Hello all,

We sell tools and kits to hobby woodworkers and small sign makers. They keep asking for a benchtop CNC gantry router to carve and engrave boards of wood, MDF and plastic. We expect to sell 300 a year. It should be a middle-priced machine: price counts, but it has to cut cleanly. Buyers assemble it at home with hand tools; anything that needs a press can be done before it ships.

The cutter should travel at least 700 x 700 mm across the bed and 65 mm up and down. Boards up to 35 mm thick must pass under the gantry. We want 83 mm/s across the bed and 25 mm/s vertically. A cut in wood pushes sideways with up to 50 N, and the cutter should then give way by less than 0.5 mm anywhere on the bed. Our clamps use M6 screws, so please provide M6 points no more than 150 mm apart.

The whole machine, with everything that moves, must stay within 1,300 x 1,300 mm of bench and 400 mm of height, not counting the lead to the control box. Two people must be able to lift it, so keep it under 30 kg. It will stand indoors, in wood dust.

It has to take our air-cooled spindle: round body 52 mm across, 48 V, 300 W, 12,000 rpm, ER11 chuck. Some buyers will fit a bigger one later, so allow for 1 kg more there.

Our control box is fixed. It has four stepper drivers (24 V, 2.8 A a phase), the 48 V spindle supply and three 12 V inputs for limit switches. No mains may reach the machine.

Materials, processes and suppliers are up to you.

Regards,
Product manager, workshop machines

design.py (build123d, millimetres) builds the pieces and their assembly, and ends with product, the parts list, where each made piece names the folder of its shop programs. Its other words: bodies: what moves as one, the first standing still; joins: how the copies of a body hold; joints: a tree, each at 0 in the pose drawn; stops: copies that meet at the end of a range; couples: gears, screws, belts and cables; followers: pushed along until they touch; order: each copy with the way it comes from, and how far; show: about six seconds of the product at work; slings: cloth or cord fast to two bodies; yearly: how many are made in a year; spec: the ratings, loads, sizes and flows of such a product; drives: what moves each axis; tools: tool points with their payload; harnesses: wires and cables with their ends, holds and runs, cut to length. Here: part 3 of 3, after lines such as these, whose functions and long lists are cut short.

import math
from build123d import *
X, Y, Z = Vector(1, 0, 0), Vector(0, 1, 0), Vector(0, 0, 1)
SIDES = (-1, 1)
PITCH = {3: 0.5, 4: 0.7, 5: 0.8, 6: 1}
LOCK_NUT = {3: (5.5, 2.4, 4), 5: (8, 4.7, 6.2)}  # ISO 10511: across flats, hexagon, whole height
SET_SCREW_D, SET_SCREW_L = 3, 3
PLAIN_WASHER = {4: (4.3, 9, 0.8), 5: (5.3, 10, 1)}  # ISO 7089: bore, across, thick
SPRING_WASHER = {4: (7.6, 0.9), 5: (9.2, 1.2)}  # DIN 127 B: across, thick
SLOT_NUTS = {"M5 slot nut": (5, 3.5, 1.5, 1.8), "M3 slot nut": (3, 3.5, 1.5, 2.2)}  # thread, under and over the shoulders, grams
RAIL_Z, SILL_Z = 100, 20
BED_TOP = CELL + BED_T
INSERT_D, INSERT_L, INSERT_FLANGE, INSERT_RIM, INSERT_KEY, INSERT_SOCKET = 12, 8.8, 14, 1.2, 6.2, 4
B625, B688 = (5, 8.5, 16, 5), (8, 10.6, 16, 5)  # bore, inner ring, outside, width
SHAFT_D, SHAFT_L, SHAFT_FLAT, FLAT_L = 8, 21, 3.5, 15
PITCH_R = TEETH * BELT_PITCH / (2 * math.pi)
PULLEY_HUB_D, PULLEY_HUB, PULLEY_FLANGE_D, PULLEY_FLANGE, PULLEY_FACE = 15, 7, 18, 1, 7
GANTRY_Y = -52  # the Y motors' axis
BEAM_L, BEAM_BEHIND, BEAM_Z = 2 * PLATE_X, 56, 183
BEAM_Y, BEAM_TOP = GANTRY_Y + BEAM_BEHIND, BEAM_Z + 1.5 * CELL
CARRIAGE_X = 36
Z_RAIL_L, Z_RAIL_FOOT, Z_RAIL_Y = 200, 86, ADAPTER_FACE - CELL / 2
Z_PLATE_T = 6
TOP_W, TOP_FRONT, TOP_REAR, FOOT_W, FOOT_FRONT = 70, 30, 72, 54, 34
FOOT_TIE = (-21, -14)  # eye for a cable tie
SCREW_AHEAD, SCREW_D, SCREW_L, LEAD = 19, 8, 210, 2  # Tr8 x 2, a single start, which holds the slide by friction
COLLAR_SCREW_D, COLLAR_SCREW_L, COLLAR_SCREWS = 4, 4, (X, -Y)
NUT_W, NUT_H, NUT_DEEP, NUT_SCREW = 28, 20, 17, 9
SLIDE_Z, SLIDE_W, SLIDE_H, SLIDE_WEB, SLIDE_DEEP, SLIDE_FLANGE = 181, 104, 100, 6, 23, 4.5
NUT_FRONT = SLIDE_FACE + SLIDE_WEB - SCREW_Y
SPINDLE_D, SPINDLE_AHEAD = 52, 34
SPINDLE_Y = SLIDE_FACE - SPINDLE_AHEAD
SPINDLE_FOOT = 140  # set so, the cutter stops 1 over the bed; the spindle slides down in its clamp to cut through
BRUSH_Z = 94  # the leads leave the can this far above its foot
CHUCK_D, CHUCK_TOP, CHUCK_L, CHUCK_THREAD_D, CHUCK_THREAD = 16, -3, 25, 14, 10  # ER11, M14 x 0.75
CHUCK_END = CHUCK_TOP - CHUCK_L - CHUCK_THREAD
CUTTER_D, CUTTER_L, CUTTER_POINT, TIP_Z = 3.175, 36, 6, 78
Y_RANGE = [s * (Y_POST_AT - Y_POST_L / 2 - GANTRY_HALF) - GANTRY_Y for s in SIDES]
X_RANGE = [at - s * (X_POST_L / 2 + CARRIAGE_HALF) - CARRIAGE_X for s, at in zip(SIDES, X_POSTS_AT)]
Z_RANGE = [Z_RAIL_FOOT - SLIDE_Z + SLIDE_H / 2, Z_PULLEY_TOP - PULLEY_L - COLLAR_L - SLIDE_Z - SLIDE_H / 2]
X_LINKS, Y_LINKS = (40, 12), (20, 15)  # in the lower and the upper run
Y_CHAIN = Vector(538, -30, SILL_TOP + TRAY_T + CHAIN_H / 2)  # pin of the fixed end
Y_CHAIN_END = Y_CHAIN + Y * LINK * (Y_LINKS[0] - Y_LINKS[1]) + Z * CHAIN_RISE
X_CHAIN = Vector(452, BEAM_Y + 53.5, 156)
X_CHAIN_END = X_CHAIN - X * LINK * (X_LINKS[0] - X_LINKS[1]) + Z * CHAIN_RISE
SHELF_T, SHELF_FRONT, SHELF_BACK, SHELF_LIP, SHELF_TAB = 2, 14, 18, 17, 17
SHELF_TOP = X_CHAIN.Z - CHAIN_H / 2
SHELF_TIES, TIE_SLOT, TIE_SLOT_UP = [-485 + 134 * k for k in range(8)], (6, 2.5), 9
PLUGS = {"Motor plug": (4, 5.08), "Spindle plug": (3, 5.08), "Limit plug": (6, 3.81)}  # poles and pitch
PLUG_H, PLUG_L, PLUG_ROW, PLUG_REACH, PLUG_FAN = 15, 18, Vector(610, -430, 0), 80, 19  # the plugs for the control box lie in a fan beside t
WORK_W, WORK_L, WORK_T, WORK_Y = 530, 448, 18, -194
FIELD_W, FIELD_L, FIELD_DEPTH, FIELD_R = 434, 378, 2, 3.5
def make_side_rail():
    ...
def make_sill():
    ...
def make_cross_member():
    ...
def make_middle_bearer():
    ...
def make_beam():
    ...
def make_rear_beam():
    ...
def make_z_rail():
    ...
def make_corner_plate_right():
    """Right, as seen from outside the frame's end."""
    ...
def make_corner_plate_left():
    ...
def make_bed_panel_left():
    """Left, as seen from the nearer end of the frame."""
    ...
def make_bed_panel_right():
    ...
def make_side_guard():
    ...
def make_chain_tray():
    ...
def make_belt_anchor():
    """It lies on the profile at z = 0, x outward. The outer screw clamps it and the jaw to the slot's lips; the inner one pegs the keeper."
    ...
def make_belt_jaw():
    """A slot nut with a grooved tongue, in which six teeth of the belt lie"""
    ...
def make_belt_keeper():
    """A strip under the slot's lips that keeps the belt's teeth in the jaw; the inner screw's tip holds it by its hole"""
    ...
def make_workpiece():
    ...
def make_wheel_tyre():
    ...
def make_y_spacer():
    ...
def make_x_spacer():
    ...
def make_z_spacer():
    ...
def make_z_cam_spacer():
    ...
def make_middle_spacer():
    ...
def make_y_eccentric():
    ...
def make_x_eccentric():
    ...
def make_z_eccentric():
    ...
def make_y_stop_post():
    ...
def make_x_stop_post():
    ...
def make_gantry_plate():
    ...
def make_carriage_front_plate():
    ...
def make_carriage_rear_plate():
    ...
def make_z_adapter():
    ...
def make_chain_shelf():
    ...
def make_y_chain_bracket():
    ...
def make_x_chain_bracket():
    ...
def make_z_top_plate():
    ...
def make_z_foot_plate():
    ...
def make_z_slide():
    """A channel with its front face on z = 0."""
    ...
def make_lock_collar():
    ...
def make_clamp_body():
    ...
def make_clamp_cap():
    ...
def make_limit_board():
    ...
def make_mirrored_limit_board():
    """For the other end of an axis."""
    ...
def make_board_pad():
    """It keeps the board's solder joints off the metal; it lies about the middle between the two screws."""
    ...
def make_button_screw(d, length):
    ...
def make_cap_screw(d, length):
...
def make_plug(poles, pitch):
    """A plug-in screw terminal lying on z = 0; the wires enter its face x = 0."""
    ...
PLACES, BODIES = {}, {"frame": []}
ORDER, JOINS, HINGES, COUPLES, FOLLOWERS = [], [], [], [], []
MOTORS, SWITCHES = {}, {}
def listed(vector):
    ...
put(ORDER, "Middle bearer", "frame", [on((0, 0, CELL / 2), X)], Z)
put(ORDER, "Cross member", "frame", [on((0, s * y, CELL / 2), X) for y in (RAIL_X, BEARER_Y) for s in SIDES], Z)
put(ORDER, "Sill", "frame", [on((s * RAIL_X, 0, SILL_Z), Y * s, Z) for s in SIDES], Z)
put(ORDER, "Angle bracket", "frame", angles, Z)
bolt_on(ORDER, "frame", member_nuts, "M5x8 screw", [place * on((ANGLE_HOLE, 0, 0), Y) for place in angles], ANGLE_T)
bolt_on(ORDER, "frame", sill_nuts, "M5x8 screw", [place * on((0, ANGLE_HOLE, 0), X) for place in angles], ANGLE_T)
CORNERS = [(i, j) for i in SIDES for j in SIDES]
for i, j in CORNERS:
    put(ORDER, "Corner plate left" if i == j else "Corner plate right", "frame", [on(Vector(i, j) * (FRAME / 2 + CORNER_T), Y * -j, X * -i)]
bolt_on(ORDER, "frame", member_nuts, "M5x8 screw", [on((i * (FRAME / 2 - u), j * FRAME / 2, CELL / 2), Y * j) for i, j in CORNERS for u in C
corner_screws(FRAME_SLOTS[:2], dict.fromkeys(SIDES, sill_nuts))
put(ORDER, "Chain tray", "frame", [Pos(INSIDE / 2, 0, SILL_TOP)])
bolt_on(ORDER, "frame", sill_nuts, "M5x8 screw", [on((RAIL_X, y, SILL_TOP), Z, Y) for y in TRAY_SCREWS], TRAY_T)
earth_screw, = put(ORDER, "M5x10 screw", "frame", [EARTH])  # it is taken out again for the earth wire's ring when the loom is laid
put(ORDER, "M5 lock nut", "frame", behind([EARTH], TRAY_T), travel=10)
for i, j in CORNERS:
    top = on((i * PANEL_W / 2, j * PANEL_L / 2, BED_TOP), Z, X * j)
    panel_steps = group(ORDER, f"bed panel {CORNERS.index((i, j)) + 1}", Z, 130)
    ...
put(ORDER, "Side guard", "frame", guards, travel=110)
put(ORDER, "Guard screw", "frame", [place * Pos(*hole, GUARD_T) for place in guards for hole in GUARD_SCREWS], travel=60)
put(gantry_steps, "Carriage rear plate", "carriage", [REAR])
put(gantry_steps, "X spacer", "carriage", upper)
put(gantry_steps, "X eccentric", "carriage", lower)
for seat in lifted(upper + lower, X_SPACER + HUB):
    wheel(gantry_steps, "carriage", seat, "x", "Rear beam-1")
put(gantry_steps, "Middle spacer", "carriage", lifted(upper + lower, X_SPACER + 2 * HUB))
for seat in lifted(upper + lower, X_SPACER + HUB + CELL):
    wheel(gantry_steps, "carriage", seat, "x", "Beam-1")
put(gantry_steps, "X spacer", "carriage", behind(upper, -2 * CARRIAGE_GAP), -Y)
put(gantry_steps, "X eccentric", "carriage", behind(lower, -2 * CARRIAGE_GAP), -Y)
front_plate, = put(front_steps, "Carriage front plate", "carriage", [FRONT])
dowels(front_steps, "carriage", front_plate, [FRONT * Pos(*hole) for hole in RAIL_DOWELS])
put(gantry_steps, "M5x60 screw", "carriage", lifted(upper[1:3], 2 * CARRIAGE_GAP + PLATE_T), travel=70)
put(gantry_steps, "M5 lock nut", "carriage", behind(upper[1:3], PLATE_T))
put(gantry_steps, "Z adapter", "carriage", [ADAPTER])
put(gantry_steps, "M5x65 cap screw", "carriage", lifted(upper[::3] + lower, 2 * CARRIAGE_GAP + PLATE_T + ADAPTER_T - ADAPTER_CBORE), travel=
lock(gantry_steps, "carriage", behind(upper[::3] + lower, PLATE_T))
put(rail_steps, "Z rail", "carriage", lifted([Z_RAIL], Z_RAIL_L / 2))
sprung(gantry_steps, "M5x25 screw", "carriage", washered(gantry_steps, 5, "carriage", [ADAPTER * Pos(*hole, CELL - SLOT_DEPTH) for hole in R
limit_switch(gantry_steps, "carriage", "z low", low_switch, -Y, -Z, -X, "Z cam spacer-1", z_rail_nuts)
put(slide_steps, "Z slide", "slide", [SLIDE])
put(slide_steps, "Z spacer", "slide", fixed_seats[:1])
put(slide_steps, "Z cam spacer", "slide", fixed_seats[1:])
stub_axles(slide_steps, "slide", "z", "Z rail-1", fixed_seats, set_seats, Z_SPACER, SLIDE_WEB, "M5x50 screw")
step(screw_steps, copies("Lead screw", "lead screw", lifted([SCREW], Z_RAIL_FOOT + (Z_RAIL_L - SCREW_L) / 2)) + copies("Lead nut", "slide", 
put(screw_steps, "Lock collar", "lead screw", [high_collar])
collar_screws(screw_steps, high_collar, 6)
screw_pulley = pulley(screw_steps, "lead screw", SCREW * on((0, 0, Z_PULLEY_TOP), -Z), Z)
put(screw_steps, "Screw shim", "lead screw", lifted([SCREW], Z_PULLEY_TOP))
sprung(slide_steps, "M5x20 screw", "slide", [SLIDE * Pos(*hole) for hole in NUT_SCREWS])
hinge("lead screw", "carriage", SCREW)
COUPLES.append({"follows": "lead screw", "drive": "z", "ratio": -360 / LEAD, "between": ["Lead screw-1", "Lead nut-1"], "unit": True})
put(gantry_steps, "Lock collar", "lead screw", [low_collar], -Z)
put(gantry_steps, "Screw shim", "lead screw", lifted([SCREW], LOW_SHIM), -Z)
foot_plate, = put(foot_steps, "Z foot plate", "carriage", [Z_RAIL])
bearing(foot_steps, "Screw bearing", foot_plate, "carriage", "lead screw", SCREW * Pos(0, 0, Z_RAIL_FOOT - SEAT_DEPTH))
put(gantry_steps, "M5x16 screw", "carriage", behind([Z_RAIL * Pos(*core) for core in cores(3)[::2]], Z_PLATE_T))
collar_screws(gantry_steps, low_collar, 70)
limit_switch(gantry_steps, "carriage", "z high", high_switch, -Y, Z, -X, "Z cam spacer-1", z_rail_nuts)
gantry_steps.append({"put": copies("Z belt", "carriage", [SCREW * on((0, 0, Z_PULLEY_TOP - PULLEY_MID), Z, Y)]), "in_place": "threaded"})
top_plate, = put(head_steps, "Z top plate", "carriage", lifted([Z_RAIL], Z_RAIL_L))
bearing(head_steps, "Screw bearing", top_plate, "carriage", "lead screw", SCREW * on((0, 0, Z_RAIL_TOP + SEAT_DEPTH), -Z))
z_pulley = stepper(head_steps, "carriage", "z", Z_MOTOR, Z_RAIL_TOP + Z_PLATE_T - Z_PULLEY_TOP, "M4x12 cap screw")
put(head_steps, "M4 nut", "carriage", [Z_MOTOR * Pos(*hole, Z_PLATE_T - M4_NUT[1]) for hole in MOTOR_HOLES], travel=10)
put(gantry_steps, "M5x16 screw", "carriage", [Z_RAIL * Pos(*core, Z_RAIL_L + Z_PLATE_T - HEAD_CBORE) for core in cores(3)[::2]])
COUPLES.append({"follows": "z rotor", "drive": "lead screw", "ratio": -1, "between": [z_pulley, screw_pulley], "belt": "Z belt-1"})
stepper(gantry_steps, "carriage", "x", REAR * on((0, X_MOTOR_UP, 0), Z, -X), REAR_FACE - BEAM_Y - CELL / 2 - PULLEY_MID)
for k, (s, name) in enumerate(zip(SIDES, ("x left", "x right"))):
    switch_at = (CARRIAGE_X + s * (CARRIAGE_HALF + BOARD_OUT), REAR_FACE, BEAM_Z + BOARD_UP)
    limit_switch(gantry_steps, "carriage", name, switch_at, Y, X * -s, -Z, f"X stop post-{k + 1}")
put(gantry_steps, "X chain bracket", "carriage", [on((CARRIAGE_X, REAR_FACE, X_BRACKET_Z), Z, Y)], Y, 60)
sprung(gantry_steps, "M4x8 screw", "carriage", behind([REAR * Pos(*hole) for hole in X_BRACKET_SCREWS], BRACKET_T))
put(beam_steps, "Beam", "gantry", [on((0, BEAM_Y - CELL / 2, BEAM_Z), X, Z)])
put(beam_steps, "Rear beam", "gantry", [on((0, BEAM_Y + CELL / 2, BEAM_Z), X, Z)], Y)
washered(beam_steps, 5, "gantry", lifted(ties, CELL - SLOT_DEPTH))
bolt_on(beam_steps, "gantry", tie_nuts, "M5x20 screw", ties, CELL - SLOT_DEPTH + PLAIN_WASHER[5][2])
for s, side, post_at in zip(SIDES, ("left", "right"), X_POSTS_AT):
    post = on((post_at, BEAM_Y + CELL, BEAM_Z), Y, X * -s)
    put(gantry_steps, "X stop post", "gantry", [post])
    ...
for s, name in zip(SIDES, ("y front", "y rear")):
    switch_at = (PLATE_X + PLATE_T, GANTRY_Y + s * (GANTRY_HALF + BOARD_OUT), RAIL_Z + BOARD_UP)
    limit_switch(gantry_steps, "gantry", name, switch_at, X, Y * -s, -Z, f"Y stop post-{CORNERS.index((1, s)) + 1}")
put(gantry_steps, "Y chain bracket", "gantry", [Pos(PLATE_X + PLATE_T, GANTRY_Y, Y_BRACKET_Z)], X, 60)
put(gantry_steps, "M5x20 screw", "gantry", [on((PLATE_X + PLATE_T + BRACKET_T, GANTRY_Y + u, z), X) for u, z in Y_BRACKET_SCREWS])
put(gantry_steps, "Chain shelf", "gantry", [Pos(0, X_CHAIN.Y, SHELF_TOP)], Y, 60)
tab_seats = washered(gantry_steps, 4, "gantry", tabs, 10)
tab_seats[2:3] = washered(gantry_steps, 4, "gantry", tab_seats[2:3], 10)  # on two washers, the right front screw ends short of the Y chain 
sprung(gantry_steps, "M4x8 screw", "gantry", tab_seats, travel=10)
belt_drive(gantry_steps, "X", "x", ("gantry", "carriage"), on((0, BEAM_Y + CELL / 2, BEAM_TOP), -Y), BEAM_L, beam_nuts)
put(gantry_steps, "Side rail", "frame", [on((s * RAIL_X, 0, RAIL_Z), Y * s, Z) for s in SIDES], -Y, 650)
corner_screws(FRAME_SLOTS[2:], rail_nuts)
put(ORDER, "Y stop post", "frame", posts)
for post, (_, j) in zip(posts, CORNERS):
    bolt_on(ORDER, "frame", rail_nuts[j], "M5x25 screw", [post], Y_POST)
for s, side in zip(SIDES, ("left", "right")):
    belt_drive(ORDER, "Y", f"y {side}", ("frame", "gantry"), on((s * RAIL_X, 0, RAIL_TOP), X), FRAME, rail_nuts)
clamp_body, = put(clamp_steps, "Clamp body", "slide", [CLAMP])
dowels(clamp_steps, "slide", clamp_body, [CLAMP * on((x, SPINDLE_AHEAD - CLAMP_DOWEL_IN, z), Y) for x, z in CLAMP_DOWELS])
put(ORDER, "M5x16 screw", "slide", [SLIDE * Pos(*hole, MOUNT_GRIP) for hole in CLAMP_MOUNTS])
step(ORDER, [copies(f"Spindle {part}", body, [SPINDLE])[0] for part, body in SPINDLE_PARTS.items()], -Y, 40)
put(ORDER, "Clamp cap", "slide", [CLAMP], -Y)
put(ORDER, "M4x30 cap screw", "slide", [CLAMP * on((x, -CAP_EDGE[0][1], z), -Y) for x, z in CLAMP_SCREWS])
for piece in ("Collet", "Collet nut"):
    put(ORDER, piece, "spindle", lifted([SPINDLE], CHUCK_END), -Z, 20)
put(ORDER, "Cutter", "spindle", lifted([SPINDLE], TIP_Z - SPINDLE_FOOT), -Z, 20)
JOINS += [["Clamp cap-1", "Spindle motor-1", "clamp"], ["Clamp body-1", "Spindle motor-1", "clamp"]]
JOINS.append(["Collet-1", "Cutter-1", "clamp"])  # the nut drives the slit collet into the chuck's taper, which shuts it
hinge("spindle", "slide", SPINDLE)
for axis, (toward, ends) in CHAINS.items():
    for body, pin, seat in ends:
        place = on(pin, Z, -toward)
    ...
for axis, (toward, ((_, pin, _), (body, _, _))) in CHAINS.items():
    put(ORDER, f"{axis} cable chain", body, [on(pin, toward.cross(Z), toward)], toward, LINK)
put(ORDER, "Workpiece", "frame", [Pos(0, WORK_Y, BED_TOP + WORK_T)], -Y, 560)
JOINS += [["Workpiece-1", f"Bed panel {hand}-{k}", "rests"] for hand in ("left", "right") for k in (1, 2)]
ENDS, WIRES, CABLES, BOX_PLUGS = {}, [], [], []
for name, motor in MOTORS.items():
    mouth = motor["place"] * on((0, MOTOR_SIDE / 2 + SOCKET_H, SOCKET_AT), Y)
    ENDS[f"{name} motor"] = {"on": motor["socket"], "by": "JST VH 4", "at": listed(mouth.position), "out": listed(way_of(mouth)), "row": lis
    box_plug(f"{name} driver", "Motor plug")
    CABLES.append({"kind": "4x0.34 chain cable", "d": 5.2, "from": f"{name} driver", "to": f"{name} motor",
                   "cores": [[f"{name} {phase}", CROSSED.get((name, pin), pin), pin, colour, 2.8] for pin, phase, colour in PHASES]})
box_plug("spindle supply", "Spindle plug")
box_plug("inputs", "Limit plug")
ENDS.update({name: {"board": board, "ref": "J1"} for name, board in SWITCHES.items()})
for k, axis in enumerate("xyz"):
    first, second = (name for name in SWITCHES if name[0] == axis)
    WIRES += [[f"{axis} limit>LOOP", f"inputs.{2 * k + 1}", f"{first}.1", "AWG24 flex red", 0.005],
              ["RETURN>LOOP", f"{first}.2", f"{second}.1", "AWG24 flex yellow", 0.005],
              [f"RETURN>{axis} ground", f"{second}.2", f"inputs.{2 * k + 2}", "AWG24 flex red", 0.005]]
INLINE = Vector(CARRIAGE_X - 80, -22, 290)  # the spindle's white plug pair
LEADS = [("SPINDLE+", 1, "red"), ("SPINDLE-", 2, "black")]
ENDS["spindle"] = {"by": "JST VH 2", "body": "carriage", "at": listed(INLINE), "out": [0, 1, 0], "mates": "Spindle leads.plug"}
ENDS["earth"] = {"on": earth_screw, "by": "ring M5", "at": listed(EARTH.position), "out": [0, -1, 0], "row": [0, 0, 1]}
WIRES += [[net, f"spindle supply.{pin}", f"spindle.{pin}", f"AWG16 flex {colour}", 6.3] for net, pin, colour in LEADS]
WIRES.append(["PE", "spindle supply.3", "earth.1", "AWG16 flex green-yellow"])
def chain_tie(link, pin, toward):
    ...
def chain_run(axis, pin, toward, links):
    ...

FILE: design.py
HOLDS = {
    "fan": {"at": listed(PLUG_ROW + Z * 8), "along": [1, 0, 0]},
    "foot": {"at": [533, -95, 44], "along": [0.3, 1, 0.3]},
    "x fixed": chain_tie(1, X_CHAIN, -X), "x moving": chain_tie(2, X_CHAIN_END, -X),
    "y fixed": chain_tie(3, Y_CHAIN, Y), "y moving": chain_tie(4, Y_CHAIN_END, Y),
    "gantry": {"at": [537, 10, 150], "along": [0, -1, 1]},
    "beam": {"at": [514, 60, 167], "along": [-1, 0.1, -0.5]},
    **{f"shelf {k + 1}": {"tie": "Chain shelf-1", "at": [x, X_CHAIN.Y + SHELF_BACK + 2.6, SHELF_TOP + TIE_SLOT_UP + 3], "along": [-1, 0, 0]} for k, x in enumerate(SHELF_TIES[::-1])},
    "under": {"at": [-1, 58, 213], "along": [0.1, 0, -1]},
    "top": {"at": [-14, 22, 298], "along": [-0.3, -1, 0.3]},
    "z foot": {"tie": foot_plate, "at": [CARRIAGE_X - FOOT_W / 2 - 1.3, Z_RAIL_Y + FOOT_TIE[1], Z_RAIL_FOOT - Z_PLATE_T / 2], "along": [0, -1, 0.6]},
}
RUNS = [
    *[[name, 83, "fan"] for name in ENDS if ENDS[name].get("drawn")],
    {"via": ["fan", 410, [550, -415, 8], [521, -330, 10], [518, -200, 20], "foot"], "cover": "braid"},
    {"via": ["foot", 40, "y fixed"], "cover": "braid"},
    ["foot", 70, [522, -62, 44], "earth"],
    chain_run("y", Y_CHAIN, Y, Y_LINKS),
    ["y moving", 25.5, "gantry"],
    ["y moving", 70, [553, 13, 159], "y right motor"],
    ["gantry", 120, [527, -35, 134], [520, -72, 114], "y front"],
    ["gantry", 85, [530, -22, 136], [521, -32, 119], "y rear"],
    ["gantry", 140, [531, 5, 180], [525, 25, 205], [529, 50, 195], "beam"],
    ["beam", 39, "x fixed"],
    ["beam", 74, [494, 76, 173], "shelf 1", *[word for k in range(2, len(SHELF_TIES) + 1) for word in (SHELF_TIES[1] - SHELF_TIES[0], f"shelf {k}")]],
    [f"shelf {len(SHELF_TIES)}", 160, [-510, 81, 150], [-526, 66, 137], [-535, 35, 137], [-545, 12, 165], "y left motor"],
    chain_run("x", X_CHAIN, -X, X_LINKS),
    ["x moving", 44, "under"],
    ["under", 66, [18, 62, 191], "x motor"],
    ["under", 65, [8, 54, 194], [19, 44, 192], "x left"],
    ["under", 90, [30, 44, 193], "x right"],
    ["x moving", 145, [-7, 58, 272], [-26, 36, 312], [-24, 9, 326], "z motor"],
    ["x moving", 90, [-2, 50, 275], "top"],
    ["top", 54, "spindle"],
    ["top", 110, [-16, -15, 312], [-10, -46, 290], "z high"],
    ["top", 305, [-27, -25, 290], [-40, -52, 235], [-42, -56, 165], [-34, -46, 110], [-20, -36, 84], [-3, -35, 76], "z foot", 60, [8, -57, 94], [9, -55, 115], "z low"],
]
HARNESSES = [
    {"name": "Loom", "after": chain_nuts[-1], "ends": ENDS, "holds": HOLDS, "runs": RUNS, "wires": WIRES, "cables": CABLES},
    {"name": "Spindle leads",
     "ends": {"plug": {"by": "JST VH 2", "body": "carriage", "at": listed(INLINE), "out": [0, -1, 0], "mates": "Loom.spindle"},
              "motor": {"on": "Spindle motor-1", "by": "lead", "at": [CARRIAGE_X - SPINDLE_D / 2 - 2, SPINDLE_Y, SPINDLE_FOOT + BRUSH_Z], "out": [-1, 0, 0]}},
     "runs": [["plug", 210, [-62, -85, 280], [-68, -118, 240], [-35, -112, 226], "motor"]],
     "wires": [[net, f"plug.{pin}", f"motor.{pin}", f"AWG18 silicone {colour}", 6.3] for net, pin, colour in LEADS]},
]


def placed(piece, part):
    return [place * part for place in PLACES[piece]]


if __name__ == "__main__":
    assembly = Compound(children=[
        *placed("Side rail", make_side_rail()),  # Side rail
        *placed("Sill", make_sill()),  # Sill
        *placed("Cross member", make_cross_member()),  # Cross member
        *placed("Middle bearer", make_middle_bearer()),  # Middle bearer
        *placed("Beam", make_beam()),  # Beam
        *placed("Rear beam", make_rear_beam()),  # Rear beam
        *placed("Z rail", make_z_rail()),  # Z rail
        *placed("Corner plate left", make_corner_plate_left()),  # Corner plate left
        *placed("Corner plate right", make_corner_plate_right()),  # Corner plate right
        *placed("Gantry plate", make_gantry_plate()),  # Gantry plate
        *placed("Carriage front plate", make_carriage_front_plate()),  # Carriage front plate
        *placed("Carriage rear plate", make_carriage_rear_plate()),  # Carriage rear plate
        *placed("Bed panel left", make_bed_panel_left()),  # Bed panel left
        *placed("Bed panel right", make_bed_panel_right()),  # Bed panel right
        *placed("Side guard", make_side_guard()),  # Side guard
        *placed("Chain tray", make_chain_tray()),  # Chain tray
        *placed("Chain shelf", make_chain_shelf()),  # Chain shelf
        *placed("X chain bracket", make_x_chain_bracket()),  # X chain bracket
        *placed("Z adapter", make_z_adapter()),  # Z adapter
        *placed("Y chain bracket", make_y_chain_bracket()),  # Y chain bracket
        *placed("Belt anchor", make_belt_anchor()),  # Belt anchor
        *placed("Belt jaw", make_belt_jaw()),  # Belt jaw
        *placed("Belt keeper", make_belt_keeper()),  # Belt keeper
        *placed("Z top plate", make_z_top_plate()),  # Z top plate
        *placed("Z foot plate", make_z_foot_plate()),  # Z foot plate
        *placed("Z slide", make_z_slide()),  # Z slide
        *placed("Clamp body", make_clamp_body()),  # Clamp body
        *placed("Clamp cap", make_clamp_cap()),  # Clamp cap
        *placed("X spacer", make_x_spacer()),  # X spacer
        *placed("Y spacer", make_y_spacer()),  # Y spacer
        *placed("Z spacer", make_z_spacer()),  # Z spacer
        *placed("Z cam spacer", make_z_cam_spacer()),  # Z cam spacer
        *placed("Middle spacer", make_middle_spacer()),  # Middle spacer
        *placed("X stop post", make_x_stop_post()),  # X stop post
        *placed("Y stop post", make_y_stop_post()),  # Y stop post
        *placed("X eccentric", make_x_eccentric()),  # X eccentric
        *placed("Y eccentric", make_y_eccentric()),  # Y eccentric
        *placed("Z eccentric", make_z_eccentric()),  # Z eccentric
        *placed("Lock collar", make_lock_collar()),  # Lock collar
        *placed("Wheel tyre", make_wheel_tyre()),  # Wheel tyre
        *placed("Board pad", make_board_pad()),  # Board pad
        *placed("Limit board", make_limit_board()),  # Limit board
        *placed("Mirrored limit board", make_mirrored_limit_board()),  # Mirrored limit board
        *placed("Workpiece", make_workpiece()),  # Workpiece
        *placed("M3x8 screw", make_button_screw(3, 8)),  # M3x8 screw
        *placed("M3x10 screw", make_button_screw(3, 10)),  # M3x10 screw
        *placed("M4x8 screw", make_button_screw(4, 8)),  # M4x8 screw
        *placed("M5x6 screw", make_button_screw(5, 6)),  # M5x6 screw
        *placed("M5x8 screw", make_button_screw(5, 8)),  # M5x8 screw
        *placed("M5x10 screw", make_button_screw(5, 10)),  # M5x10 screw
        *placed("M5x12 screw", make_button_screw(5, 12)),  # M5x12 screw
        *placed("M5x16 screw", make_button_screw(5, 16)),  # M5x16 screw
        *placed("M5x20 screw", make_button_screw(5, 20)),  # M5x20 screw
        *placed("M5x25 screw", make_button_screw(5, 25)),  # M5x25 screw
        *placed("M5x35 screw", make_button_screw(5, 35)),  # M5x35 screw
        *placed("M5x50 screw", make_button_screw(5, 50)),  # M5x50 screw
        *placed("M5x60 screw", make_button_screw(5, 60)),  # M5x60 screw
        *placed("M4x10 cap screw", make_cap_screw(4, 10)),  # M4x10 cap screw
        *placed("M4x12 cap screw", make_cap_screw(4, 12)),  # M4x12 cap screw
        *placed("M4x30 cap screw", make_cap_screw(4, 30)),  # M4x30 cap screw
        *placed("M5x65 cap screw", make_cap_screw(5, 65)),  # M5x65 cap screw
        *placed("M3 lock nut", make_lock_nut(3)),  # M3 lock nut
        *placed("M5 lock nut", make_lock_nut(5)),  # M5 lock nut
        *placed("M4 nut", make_m4_nut()),  # M4 nut
        *placed("Set screw", make_set_screw(SET_SCREW_D, SET_SCREW_L)),  # Set screw
        *placed("M4 set screw", make_set_screw(COLLAR_SCREW_D, COLLAR_SCREW_L)),  # M4 set screw
        *placed("Dowel", make_dowel()),  # Dowel
        *placed("Guard screw", make_guard_screw()),  # Guard screw
        *placed("Washer", make_washer()),  # Washer
        *placed("M4 washer", make_plain_washer(4)),  # M4 washer
        *placed("M5 washer", make_plain_washer(5)),  # M5 washer
        *placed("M4 spring washer", make_spring_washer(4)),  # M4 spring washer
        *placed("M5 spring washer", make_spring_washer(5)),  # M5 spring washer
        *placed("Wheel shim", make_wheel_shim()),  # Wheel shim
        *placed("Screw shim", make_screw_shim()),  # Screw shim
        *placed("Anchor shim", make_anchor_shim()),  # Anchor shim
        *placed("M5 slot nut", make_slot_nut("M5 slot nut")),  # M5 slot nut
        *placed("M3 slot nut", make_slot_nut("M3 slot nut")),  # M3 slot nut
        *placed("Bed insert", make_bed_insert()),  # Bed insert
        *placed("Angle bracket", make_angle_bracket()),  # Angle bracket
        *placed("Wheel bearing inner ring", make_inner_ring(B625)),  # Wheel bearing inner ring
        *placed("Wheel bearing outer ring", make_outer_ring(B625)),  # Wheel bearing outer ring
        *placed("Screw bearing inner ring", make_inner_ring(B688)),  # Screw bearing inner ring
        *placed("Screw bearing outer ring", make_outer_ring(B688)),  # Screw bearing outer ring
        *placed("Stepper stator", make_stepper_stator()),  # Stepper stator
        *placed("Stepper front cap", make_stepper_front_cap()),  # Stepper front cap
        *placed("Stepper rear cap", make_stepper_rear_cap()),  # Stepper rear cap
        *placed("Stepper socket", make_stepper_socket()),  # Stepper socket
        *placed("Stepper rotor", make_stepper_rotor()),  # Stepper rotor
        *placed("Pulley", make_pulley()),  # Pulley
        *placed("X belt", make_x_belt()),  # X belt
        *placed("Y belt", make_y_belt()),  # Y belt
        *placed("X belt loop", make_x_belt_loop()),  # X belt loop
        *placed("Y belt loop", make_y_belt_loop()),  # Y belt loop
        *placed("Z belt", make_z_belt()),  # Z belt
        *placed("Lead screw", make_lead_screw()),  # Lead screw
        *placed("Lead nut", make_lead_nut()),  # Lead nut
        *placed("Spindle motor", make_spindle_motor()),  # Spindle motor
        *placed("Spindle end cap", make_spindle_end_cap()),  # Spindle end cap
        *placed("Spindle armature", make_spindle_armature()),  # Spindle armature
        *placed("Spindle fan", make_spindle_fan()),  # Spindle fan
        *placed("Spindle chuck", make_spindle_chuck()),  # Spindle chuck
        *placed("Collet", make_collet()),  # Collet
        *placed("Collet nut", make_collet_nut()),  # Collet nut
        *placed("Cutter", make_cutter()),  # Cutter
        *placed("Limit switch", make_limit_switch()),  # Limit switch
        *placed("Mirrored limit switch", make_mirrored_limit_switch()),  # Mirrored limit switch
        *placed("Switch lever", make_switch_lever()),  # Switch lever
        *placed("X cable chain", make_x_cable_chain()),  # X cable chain
        *placed("Y cable chain", make_y_cable_chain()),  # Y cable chain
        *placed("Chain end link", make_chain_end_link()),  # Chain end link
        *placed("Motor plug", make_plug(*PLUGS["Motor plug"])),  # Motor plug
        *placed("Spindle plug", make_plug(*PLUGS["Spindle plug"])),  # Spindle plug
        *placed("Limit plug", make_plug(*PLUGS["Limit plug"])),  # Limit plug
    ])


def made(material, finish, *names):
    return {name: {"folder": name.lower().replace(" ", "_"), "material": material, "finish": finish} for name in names}


def bought(name, material, finish, grams, **more):
    return {"bought": name, "material": material, "finish": finish, "grams": grams, **more}


def thread(d, start, end, male=False, pitch=None):
    return {"male": male, "d": d, "pitch": pitch or PITCH[d], "from": listed(start), "to": listed(end)}


SILVER, BLUE, GOLD, BLACK = "anodised aluminium", "#1f6fd8 anodised aluminium", "#d08a14 anodised aluminium", "black paint"
STEPPER = "stepper motor NEMA 23 x 56, 1.26 N m, 2.8 A, 8 mm shaft"
SPINDLE_UNIT = "DC spindle motor 52 mm, 48 V 300 W, 12000 rpm, with fan and ER11 chuck"
LEAD_UNIT = "lead screw Tr8x2, single start, 210 long with a flat, with acetal nut block"
SWITCH_UNIT = "microswitch D2F-01L2 with roller lever and angled pins, 30 V 0.1 A"
CHAIN_UNIT = "cable chain 14 x 24, R45, snap-open, with end links"
OPEN_BELT = "timing belt HTD 3M, 6 wide, open length"
HOLDING = 1.26  # N m; half of it is counted on while a motor runs, and a quarter at the lead screw's 12.5 rev/s
BELT_PULL = HOLDING * 1000 / PITCH_R

SCREW_PUSH = HOLDING * 1000 * 2 * math.pi / LEAD * 0.2  # at 20% efficiency
SKIM = BED_TOP + WORK_T - FIELD_DEPTH - TIP_Z + 0.1
FIELD_X = [s * (FIELD_W / 2 - 8) - CARRIAGE_X for s in SIDES]
FIELD_Y = [s * (FIELD_L / 2 - 8) + WORK_Y - SPINDLE_Y for s in SIDES]
PASS = [(0, 0, 25, 0.6), (FIELD_X[0], FIELD_Y[1], 25, 1.2), (FIELD_X[0], FIELD_Y[1], SKIM, 0.8), (FIELD_X[0], FIELD_Y[0], SKIM, 1.5),
        (FIELD_X[1], FIELD_Y[0], SKIM, 1.6), (FIELD_X[1], FIELD_Y[0], 0, 0.5), (0, 0, 0, 1.3)]

product = {
    "name": "Benchtop three-axis CNC gantry router",
    "yearly": 300,
    "pieces": {
        **made("aluminium 6063-T6", SILVER, "Side rail", "Sill", "Cross member", "Middle bearer", "Beam", "Rear beam", "Z rail"),  # the stock comes anodised; cut faces are bare
        **made("steel DC01", BLACK, "Corner plate left", "Corner plate right"),
        **made("mild steel S235", BLACK, "Gantry plate", "Carriage rear plate"),
        **made("mild steel S235", "#1f6fd8 paint", "Carriage front plate"),
        **made("free-cutting steel 11SMnPb30", "zinc steel", "Belt jaw"),
        **made("stainless steel 304", "stainless steel", "Belt keeper"),
        **made("MDF", "MDF", "Bed panel left", "Bed panel right"),
        **made("aluminium 5052-H32", SILVER, "Side guard", "Chain tray"),
        **made("aluminium 5052-H32", "#1c1c1e anodised aluminium", "Chain shelf", "X chain bracket", "Z adapter"),
        **made("aluminium 5052-H32", BLUE, "Y chain bracket", "Belt anchor"),
        **made("aluminium 6061-T6", BLUE, "Z top plate", "Z foot plate", "Z slide"),
        **made("aluminium 6061-T6", GOLD, "Clamp body", "Clamp cap"),
        **made("aluminium 6061-T6", "aluminium", "X spacer", "Y spacer", "Z spacer", "Z cam spacer", "Middle spacer", "X stop post", "Y stop post"),
        **made("stainless steel 303", "stainless steel", "X eccentric", "Y eccentric", "Z eccentric", "Lock collar"),
        **made("acetal (POM)", "black plastic", "Wheel tyre", "Board pad"),
        **made("FR4", "black plastic", "Limit board", "Mirrored limit board"),
        "Workpiece": bought("MDF board 530 x 448 x 18", "MDF", "MDF", 2900, prop=True),  # bought blank, and carved by this machine
        **{f"M{size} screw": {"bought": f"ISO7380 M{size}", "finish": "stainless steel"}
           for size in ("3x8", "3x10", "4x8", "5x6", "5x8", "5x10", "5x12", "5x16", "5x20", "5x25", "5x35", "5x50", "5x60")},
        **{f"M{size} cap screw": {"bought": f"ISO4762 M{size}", "finish": "stainless steel"} for size in ("4x10", "4x12", "4x30", "5x65")},
        **{f"M{d} lock nut": {"bought": f"ISO10511 M{d}"} for d in LOCK_NUT},
        "M4 nut": {"bought": "ISO4032 M4"},
        "Set screw": {"bought": "ISO4026 M3x3"},
        "M4 set screw": {"bought": "ISO4026 M4x4"},
        "Dowel": {"bought": "ISO2338 4x12"},
        "Guard screw": {"bought": "TAPPING 3.5x9.5"},
        "Washer": bought("washer 5.3 x 12 x 1", "steel", "zinc steel", 0.7),
        **{f"M{d} washer": {"bought": f"ISO7089 M{d}"} for d in PLAIN_WASHER},
        **{f"M{d} spring washer": bought(f"spring washer DIN 127 B M{d}", "spring steel", "zinc steel", 0.3) for d in SPRING_WASHER},
        "Wheel shim": bought("shim ring 5 x 8 x 1", "steel", "steel", 0.2),
        "Screw shim": bought("shim ring 8 x 10 x 1", "steel", "steel", 0.3),
        "Anchor shim": bought("shim ring 6 x 12 x 0.5", "steel", "zinc steel", 0.3),
        **{name: bought(f"sliding {name}, 20 series", "steel", "zinc steel", grams, threads=[thread(d, Z * over, Z * -under)])
           for name, (d, under, over, grams) in SLOT_NUTS.items()},
        "Bed insert": bought("screw-in wood insert M6 x 10 with flange", "zinc", "zinc steel", 1.8,
                             threads=[thread(INSERT_D, Z * 0, Z * -INSERT_L, True, -3.5), thread(6, Z * (INSERT_RIM - INSERT_SOCKET), Z * -INSERT_L)]),
        "Angle bracket": bought("cast angle bracket 2028, 20 series", "aluminium", "aluminium", 11),
        **{f"{size} {part} ring": {"bought": f"BEARING {number}"} for size, number in (("Wheel bearing", 625), ("Screw bearing", 688)) for part in ("inner", "outer")},
        "Stepper stator": bought(STEPPER, "steel", BLACK, 390),
        "Stepper front cap": bought(STEPPER, "aluminium", "#8d8f92 paint", 60),
        "Stepper rear cap": bought(STEPPER, "aluminium", "#8d8f92 paint", 50),
        "Stepper socket": bought(STEPPER, "PA6", "white plastic", 1),
        "Stepper rotor": bought(STEPPER, "steel", "steel", 200),
        "Pulley": bought("timing pulley HTD 3M, 16 teeth, bore 8", "aluminium", "aluminium", 5,
                         threads=[thread(SET_SCREW_D, *(side * d / 2 + Z * PULLEY_HUB / 2 for d in (SHAFT_D, PULLEY_HUB_D))) for side in (X, Y)]),
        **{f"{axis} belt": bought(OPEN_BELT, "rubber", "black rubber", 16, flexible=True) for axis in "XY"},
        **{f"{axis} belt loop": bought(OPEN_BELT, "rubber", "black rubber", 2, flexible=True) for axis in "XY"},  # part of the same length
        "Z belt": bought("timing belt HTD 168-3M, 6 wide", "rubber", "black rubber", 2.4, flexible=True),
        "Lead screw": bought(LEAD_UNIT, "stainless steel", "stainless steel", 66),
        "Lead nut": bought(LEAD_UNIT, "acetal (POM)", "black plastic", 14,
                           threads=[thread(5, (s * NUT_SCREW, NUT_FRONT, 0), (s * NUT_SCREW, NUT_FRONT + NUT_DEEP, 0)) for s in SIDES]),
        "Spindle motor": bought(SPINDLE_UNIT, "steel", BLACK, 440),
        "Spindle end cap": bought(SPINDLE_UNIT, "aluminium", "aluminium", 22),
        "Spindle armature": bought(SPINDLE_UNIT, "steel", "steel", 380),
        "Spindle fan": bought(SPINDLE_UNIT, "PA6", "black plastic", 22),
        "Spindle chuck": bought(SPINDLE_UNIT, "steel", "steel", 36, threads=[thread(CHUCK_THREAD_D, Z * CHUCK_END, Z * (CHUCK_END + CHUCK_THREAD), True, 0.75)]),
        "Collet": bought("spring collet ER11, 3.175", "spring steel", "steel", 7),
        "Collet nut": bought("collet nut ER11 A, M14 x 0.75", "steel", "blackened steel", 12, threads=[thread(CHUCK_THREAD_D, Z * 0, Z * 8, pitch=0.75)]),
        "Cutter": bought("engraving cutter 3.175, 30 degrees", "steel", "steel", 2),
        **{name: bought(SWITCH_UNIT, "PBT-GF30", "black plastic", 0.5) for name in ("Limit switch", "Mirrored limit switch")},
        "Switch lever": bought(SWITCH_UNIT, "stainless steel", "stainless steel", 0.2),
        "X cable chain": bought(CHAIN_UNIT, "PA6", "black plastic", 120, flexible=True),
        "Y cable chain": bought(CHAIN_UNIT, "PA6", "black plastic", 85, flexible=True),
        "Chain end link": bought(CHAIN_UNIT, "PA6", "black plastic", 2),
        **{name: bought(f"plug-in screw terminal {pitch}, {poles} poles", "PA6", "#3fae5a plastic", 5) for name, (poles, pitch) in PLUGS.items()},
    },
    "bodies": BODIES,
    "joins": JOINS,
    "joints": [
        {"name": "y", "type": "slide", "on": "frame", "moves": "gantry", "at": [0, GANTRY_Y, RAIL_Z], "axis": [0, 1, 0], "range": Y_RANGE},
        {"name": "x", "type": "slide", "on": "gantry", "moves": "carriage", "at": [CARRIAGE_X, BEAM_Y, BEAM_Z], "axis": [1, 0, 0], "range": X_RANGE},
        {"name": "z", "type": "slide", "on": "carriage", "moves": "slide", "at": [CARRIAGE_X, Z_RAIL_Y, SLIDE_Z], "axis": [0, 0, 1], "range": Z_RANGE},
        *HINGES,
    ],
    "stops": [
        *[{"joint": "y", "at": Y_RANGE[SIDES.index(j)], "between": [f"Gantry plate-{SIDES.index(i) + 1}", f"Y stop post-{k + 1}"]} for k, (i, j) in enumerate(CORNERS)],
        *[{"joint": "x", "at": end, "between": ["Carriage rear plate-1", f"X stop post-{k + 1}"]} for k, end in enumerate(X_RANGE)],
        {"joint": "z", "at": Z_RANGE[0], "between": ["Z slide-1", foot_plate]},
        {"joint": "z", "at": Z_RANGE[1], "between": ["Lead nut-1", "Lock collar-1"]},
    ],
    "couples": COUPLES,
    "followers": FOLLOWERS,
    "slings": [["X cable chain-1", "gantry", "carriage"], ["Y cable chain-1", "frame", "gantry"]],  # chains, which roll between the two bodies and never come taut
    "drives": [  # each Y motor pulls its own side; without current, friction in the single-start screw keeps the slide up
        *[{"joint": name[0], "by": [MOTORS[name]["stator"], MOTORS[name]["rotor"]], "rated": int(BELT_PULL / 2), "peak": int(BELT_PULL), "speed": 83}
          for name in ("y left", "y right", "x")],
        {"joint": "z", "by": [MOTORS["z"]["stator"], MOTORS["z"]["rotor"]], "rated": int(SCREW_PUSH / 4), "peak": int(SCREW_PUSH), "speed": 25},
        {"joint": "spindle", "by": ["Spindle motor-1", "Spindle armature-1"], "rated": 0.23, "peak": 0.4, "speed": 72000},
    ],
    "tools": [{"on": "Clamp body-1", "at": [CARRIAGE_X, SPINDLE_Y, TIP_Z], "payload_kg": 1}],
    "harnesses": HARNESSES,
    "order": ORDER,
    "show": [{"move": {"x": x, "y": y, "z": z, "spindle": -1080 * (k + 1)}, "seconds": seconds} for k, (x, y, z, seconds) in enumerate(PASS)],
    "spec": {
        "grams": 27000,
        "loads": [{"on": "Cutter-1", "newtons": 50, "way": listed(way), "at": [CARRIAGE_X, SPINDLE_Y, TIP_Z]} for way in (X, Y)],  # the side force of a cut in wood
    },
}
